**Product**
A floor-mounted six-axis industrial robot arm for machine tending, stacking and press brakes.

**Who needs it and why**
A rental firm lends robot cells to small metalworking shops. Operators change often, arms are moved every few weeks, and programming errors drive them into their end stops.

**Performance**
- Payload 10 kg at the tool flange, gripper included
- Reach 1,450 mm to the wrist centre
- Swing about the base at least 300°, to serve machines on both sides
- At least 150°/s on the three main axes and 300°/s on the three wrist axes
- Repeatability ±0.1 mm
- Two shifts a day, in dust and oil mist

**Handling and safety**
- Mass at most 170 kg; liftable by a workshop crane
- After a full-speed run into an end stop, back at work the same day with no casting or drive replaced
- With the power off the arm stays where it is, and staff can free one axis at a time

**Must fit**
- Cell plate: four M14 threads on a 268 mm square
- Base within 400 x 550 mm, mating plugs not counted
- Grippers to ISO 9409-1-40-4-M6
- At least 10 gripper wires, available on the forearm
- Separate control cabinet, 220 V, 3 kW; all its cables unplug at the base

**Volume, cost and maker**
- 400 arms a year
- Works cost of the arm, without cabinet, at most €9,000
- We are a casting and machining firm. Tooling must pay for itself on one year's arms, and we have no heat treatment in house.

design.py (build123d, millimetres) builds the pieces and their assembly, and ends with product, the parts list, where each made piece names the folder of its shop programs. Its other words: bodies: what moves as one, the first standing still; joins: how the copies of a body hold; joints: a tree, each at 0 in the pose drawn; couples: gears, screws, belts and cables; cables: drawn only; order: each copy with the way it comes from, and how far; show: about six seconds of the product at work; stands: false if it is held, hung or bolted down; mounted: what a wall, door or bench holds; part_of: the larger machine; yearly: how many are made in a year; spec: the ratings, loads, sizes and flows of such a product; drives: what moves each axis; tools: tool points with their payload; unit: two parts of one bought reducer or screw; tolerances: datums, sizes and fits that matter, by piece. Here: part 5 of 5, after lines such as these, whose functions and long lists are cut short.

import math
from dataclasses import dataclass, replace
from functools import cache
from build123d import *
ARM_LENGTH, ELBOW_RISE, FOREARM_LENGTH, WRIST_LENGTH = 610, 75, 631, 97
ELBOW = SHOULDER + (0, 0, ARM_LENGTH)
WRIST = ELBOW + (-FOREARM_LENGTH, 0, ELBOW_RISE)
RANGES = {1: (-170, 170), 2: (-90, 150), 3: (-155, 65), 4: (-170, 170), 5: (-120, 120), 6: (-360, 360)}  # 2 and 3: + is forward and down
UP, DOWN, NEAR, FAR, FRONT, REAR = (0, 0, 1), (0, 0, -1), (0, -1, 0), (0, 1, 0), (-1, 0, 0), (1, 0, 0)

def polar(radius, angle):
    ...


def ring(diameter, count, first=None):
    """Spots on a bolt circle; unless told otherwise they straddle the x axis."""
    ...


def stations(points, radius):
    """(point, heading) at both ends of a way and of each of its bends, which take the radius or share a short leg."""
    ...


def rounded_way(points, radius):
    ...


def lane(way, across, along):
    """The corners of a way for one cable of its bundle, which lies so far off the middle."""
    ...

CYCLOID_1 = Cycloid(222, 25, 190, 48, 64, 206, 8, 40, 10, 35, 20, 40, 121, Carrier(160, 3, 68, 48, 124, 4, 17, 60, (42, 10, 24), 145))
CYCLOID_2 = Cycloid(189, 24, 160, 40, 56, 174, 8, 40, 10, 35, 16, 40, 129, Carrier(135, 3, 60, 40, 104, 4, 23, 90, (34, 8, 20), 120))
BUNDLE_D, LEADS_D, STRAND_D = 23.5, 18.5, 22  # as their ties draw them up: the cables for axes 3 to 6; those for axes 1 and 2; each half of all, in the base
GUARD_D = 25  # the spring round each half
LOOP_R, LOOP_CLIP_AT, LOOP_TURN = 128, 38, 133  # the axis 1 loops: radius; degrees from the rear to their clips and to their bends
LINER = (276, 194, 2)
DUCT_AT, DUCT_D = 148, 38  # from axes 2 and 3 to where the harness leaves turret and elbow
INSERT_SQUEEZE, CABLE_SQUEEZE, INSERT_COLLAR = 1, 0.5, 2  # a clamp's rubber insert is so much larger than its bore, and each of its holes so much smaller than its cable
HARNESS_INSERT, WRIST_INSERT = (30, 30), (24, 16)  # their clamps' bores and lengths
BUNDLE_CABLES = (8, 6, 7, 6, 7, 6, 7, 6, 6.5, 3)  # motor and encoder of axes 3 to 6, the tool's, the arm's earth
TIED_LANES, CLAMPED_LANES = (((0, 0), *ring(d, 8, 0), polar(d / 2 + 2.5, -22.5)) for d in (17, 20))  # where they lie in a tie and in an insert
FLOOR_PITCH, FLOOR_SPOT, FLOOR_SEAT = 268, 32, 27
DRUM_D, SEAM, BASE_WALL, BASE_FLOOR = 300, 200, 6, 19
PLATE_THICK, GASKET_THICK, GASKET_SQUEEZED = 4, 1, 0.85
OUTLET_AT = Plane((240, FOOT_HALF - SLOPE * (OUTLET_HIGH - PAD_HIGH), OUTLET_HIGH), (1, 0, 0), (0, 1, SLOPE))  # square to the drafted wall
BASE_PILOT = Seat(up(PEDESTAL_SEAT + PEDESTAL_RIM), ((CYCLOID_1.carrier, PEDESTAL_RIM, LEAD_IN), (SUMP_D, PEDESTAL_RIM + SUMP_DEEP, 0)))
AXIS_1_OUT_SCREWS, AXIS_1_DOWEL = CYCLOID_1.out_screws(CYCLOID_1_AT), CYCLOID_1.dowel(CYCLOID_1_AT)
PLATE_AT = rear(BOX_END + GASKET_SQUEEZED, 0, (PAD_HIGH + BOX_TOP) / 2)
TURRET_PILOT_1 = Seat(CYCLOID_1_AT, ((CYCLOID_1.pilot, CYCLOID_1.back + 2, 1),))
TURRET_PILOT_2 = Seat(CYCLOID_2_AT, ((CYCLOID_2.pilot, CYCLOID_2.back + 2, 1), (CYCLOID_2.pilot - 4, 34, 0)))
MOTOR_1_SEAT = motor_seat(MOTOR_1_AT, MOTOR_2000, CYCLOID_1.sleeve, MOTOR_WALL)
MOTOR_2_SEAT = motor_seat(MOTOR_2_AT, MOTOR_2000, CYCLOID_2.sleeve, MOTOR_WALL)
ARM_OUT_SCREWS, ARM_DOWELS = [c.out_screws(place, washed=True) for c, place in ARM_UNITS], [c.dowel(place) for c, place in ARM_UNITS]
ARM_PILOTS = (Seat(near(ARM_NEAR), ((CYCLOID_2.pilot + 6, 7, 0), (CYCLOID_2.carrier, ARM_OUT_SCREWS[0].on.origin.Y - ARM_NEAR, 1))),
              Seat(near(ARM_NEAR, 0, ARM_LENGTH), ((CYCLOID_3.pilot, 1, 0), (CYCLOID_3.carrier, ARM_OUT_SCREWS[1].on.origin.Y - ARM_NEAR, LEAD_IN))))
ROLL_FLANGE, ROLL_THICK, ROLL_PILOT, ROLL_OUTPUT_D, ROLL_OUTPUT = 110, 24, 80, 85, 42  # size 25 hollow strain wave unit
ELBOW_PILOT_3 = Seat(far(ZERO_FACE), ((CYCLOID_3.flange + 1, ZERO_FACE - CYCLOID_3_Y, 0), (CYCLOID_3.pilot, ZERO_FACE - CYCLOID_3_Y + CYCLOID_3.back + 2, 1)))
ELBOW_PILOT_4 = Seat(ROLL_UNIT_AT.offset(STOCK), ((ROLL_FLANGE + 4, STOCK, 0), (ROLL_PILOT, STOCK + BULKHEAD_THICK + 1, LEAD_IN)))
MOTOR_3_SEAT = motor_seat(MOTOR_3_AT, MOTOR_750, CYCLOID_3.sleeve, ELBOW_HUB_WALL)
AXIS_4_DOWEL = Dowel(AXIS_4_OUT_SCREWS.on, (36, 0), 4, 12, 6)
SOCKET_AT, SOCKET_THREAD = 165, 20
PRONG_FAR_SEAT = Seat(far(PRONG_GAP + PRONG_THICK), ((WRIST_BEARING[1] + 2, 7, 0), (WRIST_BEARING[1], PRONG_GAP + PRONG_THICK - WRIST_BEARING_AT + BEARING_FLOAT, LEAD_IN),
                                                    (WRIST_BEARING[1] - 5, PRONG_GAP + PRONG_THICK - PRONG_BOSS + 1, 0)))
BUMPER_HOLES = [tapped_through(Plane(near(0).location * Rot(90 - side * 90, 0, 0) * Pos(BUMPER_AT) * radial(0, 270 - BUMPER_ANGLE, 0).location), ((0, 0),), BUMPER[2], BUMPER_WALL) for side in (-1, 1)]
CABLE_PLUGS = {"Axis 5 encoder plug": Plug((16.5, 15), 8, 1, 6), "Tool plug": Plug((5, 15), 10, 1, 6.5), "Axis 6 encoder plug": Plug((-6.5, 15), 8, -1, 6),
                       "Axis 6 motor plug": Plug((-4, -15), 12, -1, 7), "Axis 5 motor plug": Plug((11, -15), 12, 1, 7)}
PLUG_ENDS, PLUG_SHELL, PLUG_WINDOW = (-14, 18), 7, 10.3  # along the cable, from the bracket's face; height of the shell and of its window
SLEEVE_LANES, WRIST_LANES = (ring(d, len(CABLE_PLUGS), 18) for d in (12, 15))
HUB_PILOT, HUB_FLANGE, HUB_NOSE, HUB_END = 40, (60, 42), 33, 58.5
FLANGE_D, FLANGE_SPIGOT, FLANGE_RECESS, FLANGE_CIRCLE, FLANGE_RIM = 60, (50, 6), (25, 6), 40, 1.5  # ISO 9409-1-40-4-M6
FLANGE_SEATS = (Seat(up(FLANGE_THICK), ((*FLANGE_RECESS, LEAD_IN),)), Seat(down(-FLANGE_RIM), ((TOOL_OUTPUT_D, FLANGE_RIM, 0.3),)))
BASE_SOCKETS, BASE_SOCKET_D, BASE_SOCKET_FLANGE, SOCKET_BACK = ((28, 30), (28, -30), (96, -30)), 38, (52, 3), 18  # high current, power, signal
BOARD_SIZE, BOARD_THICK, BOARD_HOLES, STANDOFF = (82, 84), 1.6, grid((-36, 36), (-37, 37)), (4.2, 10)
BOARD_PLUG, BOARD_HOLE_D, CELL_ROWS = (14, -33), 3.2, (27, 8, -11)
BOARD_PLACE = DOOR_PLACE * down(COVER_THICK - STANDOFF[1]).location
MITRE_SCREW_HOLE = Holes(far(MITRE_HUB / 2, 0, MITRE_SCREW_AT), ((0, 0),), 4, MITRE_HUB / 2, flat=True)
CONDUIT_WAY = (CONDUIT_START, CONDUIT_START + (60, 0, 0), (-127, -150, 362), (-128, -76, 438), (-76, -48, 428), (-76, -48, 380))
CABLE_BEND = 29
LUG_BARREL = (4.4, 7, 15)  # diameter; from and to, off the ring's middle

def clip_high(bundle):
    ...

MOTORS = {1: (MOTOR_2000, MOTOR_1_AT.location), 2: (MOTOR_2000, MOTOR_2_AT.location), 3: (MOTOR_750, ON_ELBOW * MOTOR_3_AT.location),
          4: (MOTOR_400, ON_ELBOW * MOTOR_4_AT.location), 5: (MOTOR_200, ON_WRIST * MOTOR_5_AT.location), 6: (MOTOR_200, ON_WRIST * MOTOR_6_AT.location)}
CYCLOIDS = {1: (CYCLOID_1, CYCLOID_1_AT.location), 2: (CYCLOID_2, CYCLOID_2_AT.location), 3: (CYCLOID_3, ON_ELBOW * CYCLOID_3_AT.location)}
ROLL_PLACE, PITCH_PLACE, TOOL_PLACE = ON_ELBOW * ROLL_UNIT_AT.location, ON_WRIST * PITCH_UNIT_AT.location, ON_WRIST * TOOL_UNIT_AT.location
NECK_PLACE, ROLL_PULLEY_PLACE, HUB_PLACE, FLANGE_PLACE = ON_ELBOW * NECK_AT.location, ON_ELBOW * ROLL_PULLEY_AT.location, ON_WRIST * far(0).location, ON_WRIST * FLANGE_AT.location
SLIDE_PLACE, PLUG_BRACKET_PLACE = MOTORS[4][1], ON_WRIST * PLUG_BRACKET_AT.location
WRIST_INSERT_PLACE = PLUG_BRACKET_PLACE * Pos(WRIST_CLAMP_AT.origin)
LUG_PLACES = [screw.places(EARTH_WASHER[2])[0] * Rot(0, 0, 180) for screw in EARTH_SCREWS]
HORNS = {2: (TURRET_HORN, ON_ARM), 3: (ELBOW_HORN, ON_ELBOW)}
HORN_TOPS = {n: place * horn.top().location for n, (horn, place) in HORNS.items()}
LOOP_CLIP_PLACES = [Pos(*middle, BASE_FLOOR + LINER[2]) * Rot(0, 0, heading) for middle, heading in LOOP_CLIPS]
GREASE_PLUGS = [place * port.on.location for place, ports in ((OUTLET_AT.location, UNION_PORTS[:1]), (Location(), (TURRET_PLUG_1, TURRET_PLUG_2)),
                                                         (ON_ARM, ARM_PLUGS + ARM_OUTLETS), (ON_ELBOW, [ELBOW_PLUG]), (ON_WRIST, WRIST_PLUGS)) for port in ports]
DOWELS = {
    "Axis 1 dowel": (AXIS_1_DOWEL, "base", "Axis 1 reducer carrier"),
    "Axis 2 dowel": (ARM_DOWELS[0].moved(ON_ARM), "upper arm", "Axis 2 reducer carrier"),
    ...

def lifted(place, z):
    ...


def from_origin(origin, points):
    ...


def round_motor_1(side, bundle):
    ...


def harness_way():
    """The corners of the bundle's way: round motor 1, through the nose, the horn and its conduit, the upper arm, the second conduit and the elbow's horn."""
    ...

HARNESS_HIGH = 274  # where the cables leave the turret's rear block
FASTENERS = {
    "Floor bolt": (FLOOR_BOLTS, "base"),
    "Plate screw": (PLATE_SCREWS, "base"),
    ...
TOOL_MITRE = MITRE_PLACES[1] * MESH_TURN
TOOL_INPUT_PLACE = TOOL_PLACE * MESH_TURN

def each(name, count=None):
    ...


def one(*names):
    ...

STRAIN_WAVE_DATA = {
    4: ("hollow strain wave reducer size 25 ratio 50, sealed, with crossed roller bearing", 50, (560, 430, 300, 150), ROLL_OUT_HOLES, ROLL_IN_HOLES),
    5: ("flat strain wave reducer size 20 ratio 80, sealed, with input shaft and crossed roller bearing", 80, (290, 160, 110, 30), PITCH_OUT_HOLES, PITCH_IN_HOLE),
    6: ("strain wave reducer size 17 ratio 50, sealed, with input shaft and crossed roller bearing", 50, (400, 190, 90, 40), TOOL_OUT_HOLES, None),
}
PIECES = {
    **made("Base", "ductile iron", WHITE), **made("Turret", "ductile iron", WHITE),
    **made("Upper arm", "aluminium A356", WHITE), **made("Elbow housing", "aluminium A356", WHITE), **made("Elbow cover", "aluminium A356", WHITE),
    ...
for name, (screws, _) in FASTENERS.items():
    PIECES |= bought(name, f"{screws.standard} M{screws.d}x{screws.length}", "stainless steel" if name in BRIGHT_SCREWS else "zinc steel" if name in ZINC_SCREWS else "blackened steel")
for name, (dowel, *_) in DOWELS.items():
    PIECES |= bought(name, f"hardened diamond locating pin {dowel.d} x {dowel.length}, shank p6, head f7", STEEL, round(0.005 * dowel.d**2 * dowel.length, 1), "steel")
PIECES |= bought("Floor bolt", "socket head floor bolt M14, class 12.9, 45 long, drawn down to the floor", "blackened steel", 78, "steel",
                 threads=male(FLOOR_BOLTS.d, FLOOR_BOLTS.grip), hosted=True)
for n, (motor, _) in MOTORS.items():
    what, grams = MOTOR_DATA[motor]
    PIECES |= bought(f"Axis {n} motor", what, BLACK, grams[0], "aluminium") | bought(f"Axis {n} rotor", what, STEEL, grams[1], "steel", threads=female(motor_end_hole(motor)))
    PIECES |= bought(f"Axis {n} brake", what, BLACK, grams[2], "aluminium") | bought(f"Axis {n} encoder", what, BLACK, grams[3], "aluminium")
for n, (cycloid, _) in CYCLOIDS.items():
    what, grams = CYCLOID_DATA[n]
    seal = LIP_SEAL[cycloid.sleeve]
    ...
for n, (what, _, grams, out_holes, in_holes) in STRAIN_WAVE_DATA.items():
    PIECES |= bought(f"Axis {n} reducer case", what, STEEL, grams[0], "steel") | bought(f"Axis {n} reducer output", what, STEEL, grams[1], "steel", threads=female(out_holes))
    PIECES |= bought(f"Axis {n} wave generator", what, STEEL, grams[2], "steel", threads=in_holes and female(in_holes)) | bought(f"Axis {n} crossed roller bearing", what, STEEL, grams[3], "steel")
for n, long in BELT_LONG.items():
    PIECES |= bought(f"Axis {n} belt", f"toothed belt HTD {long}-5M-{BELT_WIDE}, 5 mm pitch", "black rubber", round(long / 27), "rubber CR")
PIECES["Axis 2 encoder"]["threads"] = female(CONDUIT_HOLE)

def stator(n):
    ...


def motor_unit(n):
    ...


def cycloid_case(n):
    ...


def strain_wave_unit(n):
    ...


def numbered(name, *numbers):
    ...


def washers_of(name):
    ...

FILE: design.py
BODIES = {
    "base": one("Base", "Axis 1 reducer carrier", "Axis 1 face O-ring"),
    "turret": [*one("Turret", "Turret cover", "Conduit", "Cable tie", "Axis 1 lip seal", "Axis 2 lip seal", "Axis 1 pilot O-ring", "Axis 2 pilot O-ring", "Stop sleeve", "Stop buffer"), *each("Lifting eye", 2),
               *stator(1), *stator(2), *cycloid_case(1), *cycloid_case(2), *each("Axis 2 buffer", 2), *numbered("Grease plug", 2, 3),
               *one("Loop driver", "Lead clip", "Harness clip", "Conduit holder", "Holder cap", "Harness insert", "Loop conduit"), *each("Driver spacer", 4), *each("Loop band", 4)],
    "upper arm": [*one("Upper arm", "Axis 2 reducer carrier", "Axis 3 reducer carrier", "Axis 2 face O-ring", "Axis 3 face O-ring", "Arm clamp plate", "Hatch cover"), *each("Hub cap", 4),
                  *each("Arm clamp", 2), "Harness insert-3", *each("Conduit swivel", 2), *numbered("Grease plug", 4, 5, 6, 7), "Earth washer-3", "Earth lug-3"],
    "elbow": [*one("Elbow housing", "Elbow cover", "Elbow gasket", "Motor bracket", "Motor slide", "Axis 3 lip seal", "Axis 3 pilot O-ring", "Axis 4 belt"), *stator(3), *stator(4), *cycloid_case(3),
              *strain_wave_unit(4)[:2], *each("Axis 3 buffer", 2), "Conduit holder-2", "Holder cap-2", "Harness insert-2", "Loop conduit-2", "Grease plug-8"],
    "forearm": [*one("Neck", "Fork", "Cable sleeve", "Axis 4 reducer output", "Tool socket", "Socket cap", "Wrist bearing outer", "Axis 5 belt", "Axis 6 belt"), *stator(5), *stator(6),
                *strain_wave_unit(5)[:2], *each("Forearm cover", 2), *each("Forearm gasket", 2), *each("Motor plate", 2), *each("Plate washer", 8), *each("Blanking plug", 4),
                *one("Axis 4 stop pin", "Axis 4 stop bush", "Plug bracket", "Wrist clamp", "Wrist clamp cap", "Wrist insert", *CABLE_PLUGS), *each("Axis 5 buffer", 2)],
    "wrist": [*one("Wrist housing", "Wrist hub", "Wrist bearing inner", "Axis 5 reducer output", "Circlip"), *each("Shaft bearing outer", 2), *strain_wave_unit(6)[:2], *numbered("Grease plug", 9, 10)],
    "flange": one("Tool flange", "Axis 6 reducer output"),
    **{f"rotor {n}": [*one(f"Axis {n} rotor", f"Axis {n} input gear"), f"Seal washer-{n}"] for n in CYCLOIDS},
    "rotor 4": ["Axis 4 rotor-1", "Motor pulley-3", "Pulley flange-5"],
    "roll input": one("Axis 4 wave generator", "Roll pulley"),
    "rotor 5": one("Axis 5 rotor", "Motor pulley", "Pulley flange"),
    "pitch input": [*one("Axis 5 wave generator", "Wrist pulley"), "Pulley flange-3"],
    "rotor 6": ["Axis 6 rotor-1", "Motor pulley-2", "Pulley flange-2"],
    "mitre shaft": [*one("Mitre shaft", "Mitre gear", "Mitre shim", "Mitre set screw, thread lock", "Mitre key", "Pulley key", "Bearing spacer", "Pulley spacer"), *each("Shaft bearing inner", 2), "Wrist pulley-2", "Pulley flange-4"],
    "tool input": ["Axis 6 wave generator-1", "Mitre gear-2", "Mitre shim-2", "Mitre key-2", "Mitre set screw, thread lock-2"],
}
for name, (screws, body) in FASTENERS.items():
    BODIES[body] += each(name) + (washers_of(name) if screws.washed else [])
for name, (_, body, _) in DOWELS.items():
    BODIES[body] += one(name)


def hinge(name, on, moves, at, axis, limits=None):
    return {"name": name, "type": "hinge", "on": on, "moves": moves, "at": list(at), "axis": axis, **({"range": limits} if limits else {})}


def put(copies, way=None, travel=None, **more):
    return {"put": [copies] if isinstance(copies, str) else copies, **({"from": way, "travel": travel} if way else {}), **more}


def group(name, *steps):
    return {"group": name, "steps": list(steps)}


def screw_in(name, travel=None):
    screws = FASTENERS[name][0]
    return put(each(name), list(screws.on.z_dir), travel or screws.length + 40)


def washed_in(name, travel):
    return [put(washers_of(name), list(FASTENERS[name][0].on.z_dir), travel), screw_in(name, travel)]


def pin_in(name):
    return put(one(name), list(DOWELS[name][0].on.z_dir), 25)


def plug_in(k, travel=20):
    return put(f"Grease plug-{k}", list(Plane(GREASE_PLUGS[k - 1]).z_dir), travel)


def reducer_steps(n, way):
    """A cycloidal unit with its two O-rings and its dowel."""
    # "opened": the ring is stretched over the pilot into its groove
    return [put(one(f"Axis {n} reducer carrier") + cycloid_case(n)), put(f"Axis {n} pilot O-ring-1", in_place="opened"), put(f"Axis {n} face O-ring-1", way, 20), pin_in(f"Axis {n} dowel")]


def geared_motor(n, way):
    return group(f"motor {n}", put(motor_unit(n)), put(f"Axis {n} input gear-1", way, 60), put(f"Seal washer-{n}", way, 130), screw_in(f"Axis {n} gear screw, thread lock", 130))

def buffer_steps(n):
    return [put(f"Axis {n} buffer-{k + 1}", list(seat.z_dir), 20) for k, seat in enumerate(HORNS[n][0].seats())]


def belt_drive(n, k, way):
    """A wrist motor on its plate, both pulleys, the belt and their flanges; k counts the copies."""
    washers = each("Plate washer", 8)[4 * k - 4:4 * k]
    return [group(f"motor {n}", put(motor_unit(n)), put(f"Motor plate-{k}", way, 40), screw_in(f"Axis {n} motor screw", 110), put(f"Motor pulley-{k}", way, 40)),
            put(f"@motor {n}", way, 140), put(washers, way, 40), screw_in(f"Axis {n} plate screw"), put(f"Wrist pulley-{k}", way, 30), put(f"Axis {n} belt-1", way, 25),
            put([f"Pulley flange-{k}", f"Pulley flange-{k + 2}"], way, 20), screw_in(f"Axis {n} motor pulley screw, thread lock"), screw_in(f"Axis {n} wrist pulley screw, thread lock")]


def earth_steps(k, name, way, travel):
    return [put(f"Earth washer-{k}", way, travel), put(f"Earth lug-{k}", way, travel), screw_in(name, travel)]


def set_screw(k, place):
    return put(f"Mitre set screw, thread lock-{k}", list(Plane(place * MITRE_SCREW_HOLE.on.location).z_dir), 15)


def holder_steps(k, link):
    """The halves are shut round the insert, clear of the horn, and then set down on it."""
    side = list(-Plane(HORN_TOPS[k + 1]).y_dir)
    return [group(f"holder {k}", put(f"Conduit holder-{k}"), put(f"Harness insert-{k}", side, 30), put(f"Holder cap-{k}", side, 30), screw_in(f"{link} clamp screw")),
            put(f"@holder {k}", FAR, 70), screw_in(f"{link} holder screw", 80), put(f"Loop conduit-{k}", FAR, 70)]


# The harness is made up with its plugs. Its two loops are clipped to the base's floor and banded to the driver while the turret hangs over them, with the rest drawn up
# through the turret; that is drawn on through each link as it is fitted, one plug after another. Every clamp, insert, conduit and cap is split or slit,
# and closes round the laid cables; cables have no step of their own
ORDER = [
    put("Base-1"), put("Loop liner-1", UP, 200), put(each("Loop clip", 2), UP, 200), screw_in("Base clip screw", 200),
    put("Grease union-1", list(OUTLET_AT.z_dir), 30), put("Union nut-1", list(-OUTLET_AT.z_dir), 30), put("Grease hose-1", in_place="threaded"), plug_in(1),
    *earth_steps(1, "Base earth screw", REAR, 100),
    group("turret", put("Turret-1"), put("Axis 1 lip seal-1", UP, 280), put("Axis 2 lip seal-1", NEAR, 140),
          group("reducer 1", *reducer_steps(1, DOWN)), put("@reducer 1", DOWN, 40), screw_in("Axis 1 case screw"),
          put(each("Driver spacer", 4), DOWN, 100), put("Loop driver-1", DOWN, 90), screw_in("Driver screw", 110), put(each("Loop band", 4), in_place="tied"),
          put("Stop sleeve-1", DOWN, 60), screw_in("Axis 1 stop screw"), put("Stop buffer-1", DOWN, 40), put(each("Lifting eye", 2), UP, 200)),
    # the base stands on a trestle, for the carrier's screws go in from below
    put("@turret", UP, 100), screw_in("Axis 1 output screw", 150),
    put(one("Lead clip", "Harness clip"), UP, 290), screw_in("Turret clip screw", 290), geared_motor(1, DOWN), put("@motor 1", UP, 380), screw_in("Axis 1 motor screw", 300), plug_in(2, 290),
    group("reducer 2", *reducer_steps(2, FAR)), put("@reducer 2", FAR, 130), screw_in("Axis 2 case screw", 130),
    geared_motor(2, FAR), put("@motor 2", NEAR, 290), screw_in("Axis 2 motor screw", 220), plug_in(3), *buffer_steps(2),
    put("Upper arm-1", FAR, 90), *washed_in("Axis 2 output screw", 90), plug_in(4, 70), plug_in(6), *earth_steps(3, "Arm earth screw", FAR, 70),
    group("elbow", put("Elbow housing-1"), put("Axis 3 lip seal-1", NEAR, 150),
          group("reducer 3", *reducer_steps(3, FAR)), put("@reducer 3", FAR, 130), screw_in("Axis 3 case screw", 120),
          geared_motor(3, FAR), put("@motor 3", NEAR, 250), screw_in("Axis 3 motor screw", 160), plug_in(8),
          group("reducer 4", put(strain_wave_unit(4)), put("Roll pulley-1", REAR, 20), screw_in("Roll pulley screw, thread lock")),
          put("@reducer 4", FRONT, 90), screw_in("Axis 4 case screw"),
          group("motor 4", put(motor_unit(4)), put("Motor slide-1", FRONT, 80), screw_in("Axis 4 motor screw", 150), put("Motor pulley-3", FRONT, 40), put("Axis 4 belt-1", FRONT, 25),
                put("Pulley flange-5", FRONT, 15), screw_in("Axis 4 motor pulley screw, thread lock"),
                put("Motor bracket-1", NEAR, 40), *washed_in("Slide screw", 60), screw_in("Belt jack screw, thread lock")),
          # with the slide run in, the slack belt goes onto the roll pulley; it is then jacked taut and the slide is clamped; it is drawn taut throughout
          put("@motor 4", path=[[14, 0, 0], [0, -170, 0]]), screw_in("Bracket screw"), *buffer_steps(3)),
    put("@elbow", NEAR, 120), *washed_in("Axis 3 output screw", 100), plug_in(5, 80), plug_in(7),
    group("neck", put("Neck-1"), pin_in("Axis 4 dowel"), put("Axis 4 stop pin-1", REAR, 25), put("Axis 4 stop bush-1", REAR, 20), pin_in("Fork dowel")),
    put("Cable sleeve-1", FRONT, 120), put("@neck", FRONT, 40), *washed_in("Axis 4 output screw", 130),
    put("Fork-1", FRONT, 30), *washed_in("Fork screw", 380), put(each("Blanking plug", 4), FRONT, 150),
    *(put(f"Axis 5 buffer-{k + 1}", list(holes.on.z_dir), 90) for k, holes in enumerate(BUMPER_HOLES)),
    # the wrist's cables are drawn out of the far window, and the bracket is made up on them there
    group("plugs", put("Plug bracket-1"), put(one(*CABLE_PLUGS), REAR, 90), put("Wrist clamp-1", FAR, 70), put("Wrist insert-1", FAR, 70), put("Wrist clamp cap-1", FAR, 60), screw_in("Wrist clamp screw")),
    put("@plugs", path=[[-85, 0, 0], [0, 100, 0]]), screw_in("Plug bracket screw"),
    group("housing", put("Wrist housing-1"), pin_in("Axis 5 dowel"), plug_in(9), plug_in(10)), put("@housing", FRONT, 110),
    put(strain_wave_unit(5), NEAR, 60), screw_in("Axis 5 case screw"), screw_in("Axis 5 output screw", 110),
    group("reducer 6", put(strain_wave_unit(6)), put("Mitre shim-2", REAR, 25), put("Mitre key-2", list(Plane(TOOL_INPUT_PLACE).x_dir), 40), put("Mitre gear-2", REAR, 25), set_screw(2, TOOL_MITRE)),
    put("@reducer 6", FRONT, 70), screw_in("Axis 6 case screw"),
    group("hub", put("Wrist hub-1"), put(one("Wrist bearing inner", "Wrist bearing outer"), NEAR, 30),
          group("shaft", put("Mitre shaft-1"), put(one("Shaft bearing inner", "Shaft bearing outer"), FAR, 60), put("Bearing spacer-1", FAR, 50), put(["Shaft bearing inner-2", "Shaft bearing outer-2"], FAR, 40)),
          put("@shaft", FAR, 60), put("Circlip-1", FAR, 25), put("Pulley spacer-1", FAR, 30), put("Mitre shim-1", NEAR, 25), put(one("Mitre key", "Pulley key"), REAR, 50), put("Mitre gear-1", NEAR, 25), set_screw(1, HUB_PLACE)),
    put("@hub", FAR, 80), screw_in("Hub screw"),
    group("flange", put("Tool flange-1"), pin_in("Axis 6 dowel")), put("@flange", FRONT, 20), screw_in("Flange screw"),
    put("Tool socket-1", UP, 40), put("Socket cap-1", UP, 30), *belt_drive(5, 1, NEAR), *belt_drive(6, 2, FAR),
    put("Conduit-1", in_place="threaded"), put("Cable tie-1", in_place="tied"),
    group("plate", put("Connector plate-1"), put(one("High-current socket", "Power socket", "Signal socket"), REAR, 40), screw_in("Socket screw, thread lock"), *earth_steps(2, "Plate earth screw", FRONT, 30)),
    put("Plate gasket-1", REAR, 20), put("@plate", REAR, 40), screw_in("Plate screw"),
    group("door", put("Battery door-1"), put(each("Standoff", 4), REAR, 20), put("Battery board-1", FRONT, 20), screw_in("Board screw")),
    put("Door gasket-1", REAR, 20), put("@door", REAR, 50), screw_in("Door screw"),
    put("Turret cover-1", UP, 220), screw_in("Turret cover screw"),
    put(each("Hub cap", 4), FAR, 30), screw_in("Lower cap screw"), screw_in("Upper cap screw"),
    put(each("Conduit swivel", 2), FAR, 70), screw_in("Lower swivel screw", 80), screw_in("Upper swivel screw", 80), *holder_steps(1, "Turret"), *holder_steps(2, "Elbow"),
    *(put(copy, FAR, 80) for copy in ("Arm clamp-1", "Harness insert-3", "Arm clamp-2", "Arm clamp plate-1")), screw_in("Arm clamp screw"), put("Hatch cover-1", FAR, 30), screw_in("Hatch screw"),
    put("Elbow gasket-1", NEAR, 30), put("Elbow cover-1", NEAR, 30), screw_in("Elbow cover screw"),
    put("Forearm gasket-1", NEAR, 30), put("Forearm cover-1", NEAR, 30), screw_in("Near cover screw"), put("Forearm gasket-2", FAR, 30), put("Forearm cover-2", FAR, 30), screw_in("Far cover screw"),
    *(put(each(name, 4)[k:k + 2], path=[[0, 0, 50], [0, side, 0]]) for name in ("Floor washer", "Floor bolt") for k, side in ((0, -150), (2, 150))),
]


# ---------------------------------------------------------------- harness but for the conduit
def laid(points):
    return stations(points, CABLE_BEND)


def cable(d, *runs, finish="black rubber"):
    """Each run is a body and the stations that lie on it; between two runs the cable is free."""
    return {"d": d, "finish": finish, "through": [[body, list(at), list(way)] for body, found in runs for at, way in found]}


def pin(socket, spot):
    """A cable's start behind one of the base's sockets."""
    return [PLATE_AT.from_local_coords((BASE_SOCKETS[socket][0] + spot[0], BASE_SOCKETS[socket][1] + spot[1], z)) for z in (PLATE_THICK - SOCKET_BACK, -42)]


def axis_1_loop(side, spot=(0, 0)):
    """The lower strand from the base's clip to the middle of the bend, and the upper one back to the driver's bands. The bend rolls half as far as axis 1 turns."""
    def at(angle, z, way):
        return Vector(*polar(LOOP_R + side * spot[0], side * angle), z), Vector(*polar(way, side * (angle + 90))) if way else Vector(UP)

    clip, middle = LOOP_CLIP_PLACES[side > 0], (LOOP_CLIP_AT + LOOP_TURN) / 2
    low, top = LOOP_LOW - spot[1], LOOP_TOP + spot[1]
    start = (clip * Pos(-9, -spot[0], clip_high(GUARD_D) - spot[1])).position, Plane(clip).x_dir
    return ([start, at(LOOP_CLIP_AT + 4, start[0].Z, 1), at(middle, low, 1), at(LOOP_TURN, low, 1), at(LOOP_TURN + math.degrees((top - low) / 2 / LOOP_R), (low + top) / 2, 0)],
            [at(angle, top, -1) for angle in (LOOP_TURN, middle, LOOP_CLIP_AT - 5)])


def spring_guard(side):
    """A close-wound steel spring of 1 mm wire round a loop, greased and held at both ends: it keeps the bend's shape and takes the rubbing."""
    return cable(GUARD_D, *zip(("base", "turret"), axis_1_loop(side)), finish="steel")


def to_turret(start, side, k, onward):
    """From a socket, through a lane of a loop, and up behind the axis 1 motor, where the cables rise in two rows, clear of the base's wall."""
    lower, upper = axis_1_loop(side, LOOP_LANES[side][k])
    middle, heading = axis_1_loop(side)[0][0]
    corner = middle - heading * 52
    lead = lane([(corner.X + 60, corner.Y, corner.Z), corner, middle - heading * 4], *LOOP_LANES[side][k])
    riser = polar(RISER_ROWS[k % 2], side * (RISER_FIRST + RISER_STEP * (k // 2)))
    rise = [(*riser, z) for z in (upper[-1][0].Z + RISER_BEND, HARNESS_HIGH + 4 * (k % 2))]
    return ("base", laid(start + lead) + lower), ("turret", upper + laid(rise + onward))


def near_cable(d, start, k, spot, tail):
    return cable(d, *to_turret(start, -1, k, lane(round_motor_1(-1, LEADS_D), *spot) + list(tail)))


def in_loop(way, shares):
    """Stations at these shares of both quarter bends of a loop conduit."""
    return [(bend @ share, bend % share) for bend in rounded_way(way, DUCT_AT).order_edges().filter_by(GeomType.CIRCLE) for share in shares]


def to_arm(start, row):
    """On through the nose, the horn and its conduit: the runs so far, and the corners of the way from the lower cap to the elbow."""
    way = lane(harness_way(), *TIED_LANES[row])[:5] + lane(harness_way(), *CLAMPED_LANES[row])[5:]
    base, (_, turret) = to_turret(start, *BUNDLE_LOOPS[row], way[:7])
    return [base, ("turret", turret + in_loop(way[6:10], (0, 0.5)))], way[9:]


def far_cable(start, row, tail, *more):
    """On through the upper arm, the second conduit and the elbow's horn."""
    runs, way = to_arm(start, row)
    return cable(BUNDLE_CABLES[row], *runs, ("upper arm", laid(way[:6])), ("elbow", in_loop(way[5:9], (0.5, 1)) + laid(way[8:] + from_origin(ELBOW, tail))), *more)


def sidestep(start, end):
    """The corners of two like bends between two runs along x."""
    third = Vector((end - start).X * 0.28, 0, 0)
    return [start, start + third, end - third, end]


def wrist_cable(start, row, name, lead):
    """In a loose turn behind axis 4, through the sleeve and the clamp to its plug; and the lead from there."""
    k, plug = list(CABLE_PLUGS).index(name), CABLE_PLUGS[name]
    y, z = SLEEVE_LANES[k]
    turn = lane([(-135, 0, ELBOW_RISE), (-100, 0, ELBOW_RISE), (-45, 0, 97), (18, 0, 97), (18, 56, 100), (-50, 56, 104)], -y, -z)[::-1]
    nose, tail = ((PLUG_BRACKET_PLACE * Pos(*plug.at, end)).position for end in PLUG_ENDS)
    enters, leaves = ((WRIST_INSERT_PLACE * Pos(*WRIST_LANES[k], side * (WRIST_INSERT[1] / 2 + INSERT_COLLAR))).position for side in (1, -1))
    over = WRIST + (246, plug.at[0], math.copysign(38, plug.at[1]))  # the corner of motor 5
    return [far_cable(start, row, turn, ("forearm", laid(sidestep(WRIST + (400, y, z), enters)) + laid(sidestep(leaves, tail)))),
            cable(plug.cable, ("forearm", laid([nose, nose - (11, 0, 0), over, *from_origin(WRIST, lead)])))]


def lug_end(lug, straight):
    d, _, end = LUG_BARREL
    return [(lug * Pos(x, 0, d / 2)).position for x in (end + straight, end)]


def earth_wire(start, lug, *between):
    return cable(3.5, ("base", laid([*start, *between, *lug_end(lug, 35)])), finish="green plastic")


def arm_earth_wire(start, row):
    runs, way = to_arm(start, row)
    return cable(BUNDLE_CABLES[row], *runs, ("upper arm", laid([way[0], way[0] - (0, 25, 0), *lug_end(LUG_PLACES[2], 20)])), finish="green plastic")


def in_conduit(across):
    way = lane(CONDUIT_WAY[::-1], across, 0)
    return [way[0] - (0, 0, 85), *way[1:]]


# The lower strands lie on the liner and the upper ones under the driver, so the bends roll at a radius of 77, which is 8 diameters of the thickest cable
LOOP_LOW, LOOP_TOP = BASE_FLOOR + LINER[2] + GUARD_D / 2, SEAM - GUARD_D / 2
RISER_ROWS, RISER_FIRST, RISER_STEP, RISER_BEND = (121, 132), 3, 4.2, 40
# Near loop: motors 1 and 2 side by side, between encoders 1 to 4. Far loop: the rest. Both in the order in which they rise
LOOP_LANES = {-1: ((3, -7.6), (-3, -7.6), (4.75, 0), (-4.75, 0), (3, 7.6), (-3, 7.6)),
              1: (*(polar(7.2, angle) for angle in (240, 300, 180, 0)), (0, 0), polar(7.2, 60), polar(7.2, 120), polar(9.5, 90))}
BUNDLE_LOOPS = ((1, 3), (-1, 0), (1, 6), (-1, 1), (1, 2), (1, 5), (1, 0), (1, 4), (1, 1), (1, 7))  # loop and lane of each of the bundle's cables
HIGH_PINS, POWER_PINS, SIGNAL_PINS = ([pin(socket, spot) for spot in ring(d, count)] for socket, d, count in ((0, 18, 3), (1, 22, 6), (2, 24, 8)))
BATTERY_PLUG = Plane(BOARD_PLACE).from_local_coords((*BOARD_PLUG, BOARD_THICK + 7))

# The six drives with their fuses and overload guards, the 24 V supply and the stop relay stand in the controller's cabinet;
# the stop circuit takes the power off drives and brakes there, and springs close the brakes.
# Rails:    220 V three-phase from each drive; 24 V 4 A for the brakes, from the cabinet;
#           5 V 1 A for the encoders, from the drives, by the signal socket; 24 V 2 A for the tool, by the signal socket;
#           3.6 V 1 mA to keep the encoders' count, from the battery board's fuse, spliced into the six encoder cables behind the signal socket.
# High-current socket: six phases of motors 1 and 2 (30 A peak) and earth on 46 A pins; two brake pairs.
# Power socket: twelve phases of motors 3 to 6 (13 A peak at most) on 15 A pins; four brake pairs; two earths.
# Brakes:   each has a pair of its own, so the cabinet's six release buttons free one axis at a time, without drive power; with the mains off a 24 V 2 A h battery in the cabinet feeds them.
# Earth:    from the sockets to a screw of its own in the base, in the plate and in the upper arm, and by each motor's fourth core to the link that carries it.
# Cables:   made up for robots: fine strands in 0.25 of ETFE, a spiral screen and 0.8 of PUR, for 360 degrees of twist a metre.
# Motors:   1 and 2 from drives 1 and 2, 10 A rated and 30 A peak, by 9.5 mm cables (4 x 1.5 mm2 of 2.2 and a brake pair, 0.9 A, laid up to 7.2);
#           3 from drive 3, 4.2 A and 13 A, by an 8 mm cable (4 x 0.75 mm2 of 1.7 and a brake pair, 0.5 A, laid up to 5.7);
#           4 from drive 4, 2.8 A and 8.4 A, and 5 and 6 from drives 5 and 6, 1.6 A and 4.8 A, by 7 mm cables (4 x 0.5 mm2 of 1.45 and a brake pair, 0.3 A, laid up to 4.8).
# Encoders: each to its drive's input by a screened 6 mm cable of three pairs: 5 V, data, battery.
#           The nose on motor 2's cap is the terminal box for both its cables; motors 5 and 6 and the tool socket have flying leads to the wrist plugs.
# Tool:     twelve cores of 0.25 mm2 in a 6.5 mm cable from the signal socket to the socket on the forearm.
# Twist:    beyond the turret the cables are gripped only by the rubber inserts of the two conduit holders, the arm's clamp and the wrist's, and are laid straight at mid travel.
#           Axis 2 twists 0.6 m by 120 degrees each way, axis 3 0.6 m by 110, and axis 4 0.54 m by 170.
CABLES = [
    spring_guard(-1), spring_guard(1),
    near_cable(9.5, HIGH_PINS[1], 2, (4.75, 0), [(-67, -40, 268), (-67, -10, 300), (-67, -10, 349)]),
    near_cable(9.5, HIGH_PINS[2], 3, (-4.75, 0), in_conduit(3.1)),
    near_cable(6, SIGNAL_PINS[2], 4, (0, 6.2), [(-80, -40, 259), (-88, 8, 310), (-88, 8, 408), (-68, 8, 408)]),
    near_cable(6, SIGNAL_PINS[3], 5, (0, -6.2), in_conduit(-4.8)),
    far_cable(POWER_PINS[0], 0, [(-100, 28, 50), (-74, -20, 5), (-74, -84, 5), (-51, -84, 5)]),
    far_cable(SIGNAL_PINS[0], 1, [(-108, 28, 44), (-74, -24, -5), (-74, -112, -5), (-51, -112, -5)]),
    far_cable(POWER_PINS[1], 2, [(-70, 20, 122), (-34, -5, 116), (-34, -42, 110)]),
    far_cable(SIGNAL_PINS[1], 3, [(-60, 32, 124), (-7, -5, 116), (-7, -45, 110)]),
    *wrist_cable(POWER_PINS[2], 4, "Axis 5 motor plug", [(205, 12, -38), (179.5, 16, -38), (179.5, 16, -12)]),
    *wrist_cable(SIGNAL_PINS[4], 5, "Axis 5 encoder plug", [(200, 22, 37), (180, 27, 24), (179.5, 44, 9)]),
    *wrist_cable(POWER_PINS[3], 6, "Axis 6 motor plug", [(200, -10, -38), (165.5, -16, -38), (165.5, -16, -12)]),
    *wrist_cable(SIGNAL_PINS[5], 7, "Axis 6 encoder plug", [(184, -22, 37), (166, -27, 24), (165.5, -44, 9)]),
    *wrist_cable(SIGNAL_PINS[6], 8, "Tool plug", [(200, 0, 39), (SOCKET_AT + SOCKET_THREAD / 2, 0, 42)]),
    cable(3, ("base", laid([*SIGNAL_PINS[7], (212, 70, 132), (205, -110, 130), (212, -122, 70), BATTERY_PLUG - (40, 0, 0), BATTERY_PLUG]))),  # its loop lets the door come out
    earth_wire(HIGH_PINS[0], LUG_PLACES[0], (222, 55, 121)),
    earth_wire(POWER_PINS[4], LUG_PLACES[1], (232, 20, 80), (250, 50, 110)),
    arm_earth_wire(POWER_PINS[5], 9),
]


def held_to(size, *pilots, **more):
    """The locating step of each seat, held to an ISO band; where motor and reducer must stand in line, also to its position."""
    return {"features": [{"at": list(seat.on.from_local_coords((0, 0, 2 - seat.steps[k][1]))), "d": seat.steps[k][0], "size": size, **more} for seat, k in pilots]}


def clocked(dowel, pilot_d, *features, position=0.04):
    """The dowel's hole is placed from the joint's face and its pilot."""
    hole = dowel.over()
    return {"datums": [list(hole.on.from_local_coords(spot)) for spot in ((pilot_d / 2 - 2, 0, 0), (pilot_d / 2, 0, 2))],
            "features": [*features, {"at": list(hole.on.from_local_coords((*hole.spots[0], -2))), "d": dowel.d, "size": "H7", "position": position}]}


product = {
    "name": "Six-axis industrial robot arm, 10 kg, 1450 mm reach",
    "yearly": 400,
    "pieces": PIECES,
    "bodies": BODIES,
    "joins": [
        *([f"Axis {n} lip seal-1", housing, "press"] for n, housing in ((1, "Turret-1"), (2, "Turret-1"), (3, "Elbow housing-1"))),
        ["Stop buffer-1", "Stop sleeve-1", "press"], ["Axis 4 stop pin-1", "Neck-1", "press"], ["Axis 4 stop bush-1", "Axis 4 stop pin-1", "press"],
        *([f"Loop conduit-{k}", f"{half}-{k}", "snap"] for half in ("Conduit holder", "Holder cap") for k in (1, 2)),
        *([copy, "Loop driver-1", "tie"] for copy in each("Loop band", 4)),
        *([copy, "Plug bracket-1", "snap"] for copy in one(*CABLE_PLUGS)),
        *([copy, "Battery door-1", "press"] for copy in each("Standoff", 4)),
        *([copy, "Fork-1", "press"] for copy in each("Blanking plug", 4)),
        # the bearings have their usual seats on the shafts, k5, which is a transition fit
        ["Wrist bearing inner-1", "Wrist hub-1", "press"],
        *([copy, "Mitre shaft-1", "press"] for copy in each("Shaft bearing inner", 2)),
        *([*one(name, host), "press"] for name, (*_, host) in DOWELS.items()),
        ["Circlip-1", "Wrist hub-1", "snap"], ["Cable tie-1", "Conduit-1", "tie"],
    ],
    "joints": [
        hinge("axis 1", "base", "turret", (0, 0, SEAM), UP, RANGES[1]),
        hinge("axis 2", "turret", "upper arm", CYCLOIDS[2][1].position, NEAR, RANGES[2]),
        hinge("axis 3", "upper arm", "elbow", CYCLOIDS[3][1].position, NEAR, RANGES[3]),
        hinge("axis 4", "elbow", "forearm", NECK_PLACE.position, FRONT, RANGES[4]),
        hinge("axis 5", "forearm", "wrist", WRIST, NEAR, RANGES[5]),
        hinge("axis 6", "wrist", "flange", FLANGE_PLACE.position, FRONT, RANGES[6]),
        *(hinge(f"rotor {n}", on, f"rotor {n}", MOTORS[n][1].position, axis) for n, on, axis in
          ((1, "turret", UP), (2, "turret", NEAR), (3, "elbow", NEAR), (4, "elbow", FRONT), (5, "forearm", NEAR), (6, "forearm", NEAR))),
        hinge("roll input", "elbow", "roll input", ROLL_PLACE.position, FRONT),
        hinge("pitch input", "forearm", "pitch input", PITCH_PLACE.position, NEAR),
        hinge("mitre shaft", "wrist", "mitre shaft", lifted(HUB_PLACE, HUB_FLANGE[1]).position, NEAR),
        hinge("tool input", "wrist", "tool input", TOOL_PLACE.position, FRONT),
    ],
    "couples": [
        *({"follows": f"rotor {n}", "drive": f"axis {n}", "ratio": way * CYCLOIDS[n][0].ratio, "between": one(f"Axis {n} input gear", f"Axis {n} reducer {part}"), "unit": True}
          for n, way, part in ((1, -1, "carrier"), (2, 1, "carrier"), (3, -1, "carrier"))),
        *({"follows": joint, "drive": f"axis {n}", "ratio": -STRAIN_WAVE_DATA[n][1], "between": one(f"Axis {n} wave generator", f"Axis {n} reducer output"), "unit": True}
          for n, joint in ((4, "roll input"), (5, "pitch input"), (6, "tool input"))),
        {"follows": "rotor 4", "drive": "roll input", "between": ["Motor pulley-3", "Roll pulley-1"], "belt": "Axis 4 belt-1"},
        {"follows": "rotor 5", "drive": "pitch input", "between": one("Motor pulley", "Wrist pulley"), "belt": "Axis 5 belt-1"},
        {"follows": "mitre shaft", "drive": "tool input", "ratio": 1, "between": each("Mitre gear", 2)},
        # the mitre shaft is carried by the wrist, so rotor 6 also follows axis 5, turn for turn, which this couple leaves out
        {"follows": "rotor 6", "drive": "mitre shaft", "between": ["Motor pulley-2", "Wrist pulley-2"], "belt": "Axis 6 belt-1"},
    ],
    # rated and peak: the lesser of the reducer's rating and the motor's torque through the gearing; at full speed the motors turn at 3,500 to 4,700 of their 5,000 rpm
    "drives": [{"joint": f"axis {n}", "by": one(f"Axis {n} motor", f"Axis {n} rotor"), "rated": rated, "peak": peak, "speed": speed, "brake": True, **({"with": "axis 5"} if n == 6 else {})}
               for n, rated, peak, speed in ((1, 620, 1850, 180), (2, 660, 1960, 165), (3, 167, 412, 200), (4, 51, 127, 350), (5, 24, 51, 350), (6, 21, 44, 550))],
    "tools": [{"on": "Tool flange-1", "at": list(WRIST - (WRIST_LENGTH, 0, 0)), "payload_kg": 10}],
    "cables": CABLES,
    "order": ORDER,
    "show": [
        {"move": {"axis 1": 50, "axis 2": 45, "axis 3": -10, "axis 5": 55}, "seconds": 1.3},
        {"move": {"axis 2": 60, "axis 3": -12, "axis 5": 42, "axis 6": 90}, "seconds": 0.7},
        {"move": {"axis 2": -15, "axis 3": 5, "axis 5": 100}, "seconds": 1},
        {"move": {"axis 1": -70, "axis 2": 30, "axis 3": -45, "axis 4": 90, "axis 5": -40, "axis 6": -180}, "seconds": 1.6},
        {"move": {"axis 1": 0, "axis 2": 0, "axis 3": 0, "axis 4": 0, "axis 5": 0, "axis 6": 0}, "seconds": 1.4},
    ],
    "tolerances": {
        "Base": clocked(AXIS_1_DOWEL, CYCLOID_1.carrier, *held_to("H7", (BASE_PILOT, 0))["features"]),
        "Turret": held_to("H7", (TURRET_PILOT_1, 0), (TURRET_PILOT_2, 0), (MOTOR_1_SEAT, 0), (MOTOR_2_SEAT, 0), position=0.05),
        "Upper arm": clocked(ARM_DOWELS[0], CYCLOID_2.carrier, *held_to("H7", *((seat, 1) for seat in ARM_PILOTS))["features"], position=0.07),
        "Elbow housing": held_to("H7", (ELBOW_PILOT_3, 1), (ELBOW_PILOT_4, 1), (MOTOR_3_SEAT, 0), position=0.05),
        "Neck": clocked(AXIS_4_DOWEL, ROLL_OUTPUT_D),
        "Fork": held_to("H7", (PRONG_FAR_SEAT, 1)),
        "Tool flange": held_to("H7", (FLANGE_SEATS[0], 0)),
    },
    # it works bolted down, in a guarded cell
    "stands": False,
    "mounted": ["Base-1"],
    "part_of": "robot cell",
    "spec": {"grams": 140000, "volts": 220, "watts": 3000, "mates": [["Tool flange-1", f"PCD {FLANGE_CIRCLE}"], ["Base-1", f"holes {FLOOR_PITCH}"]]},
}
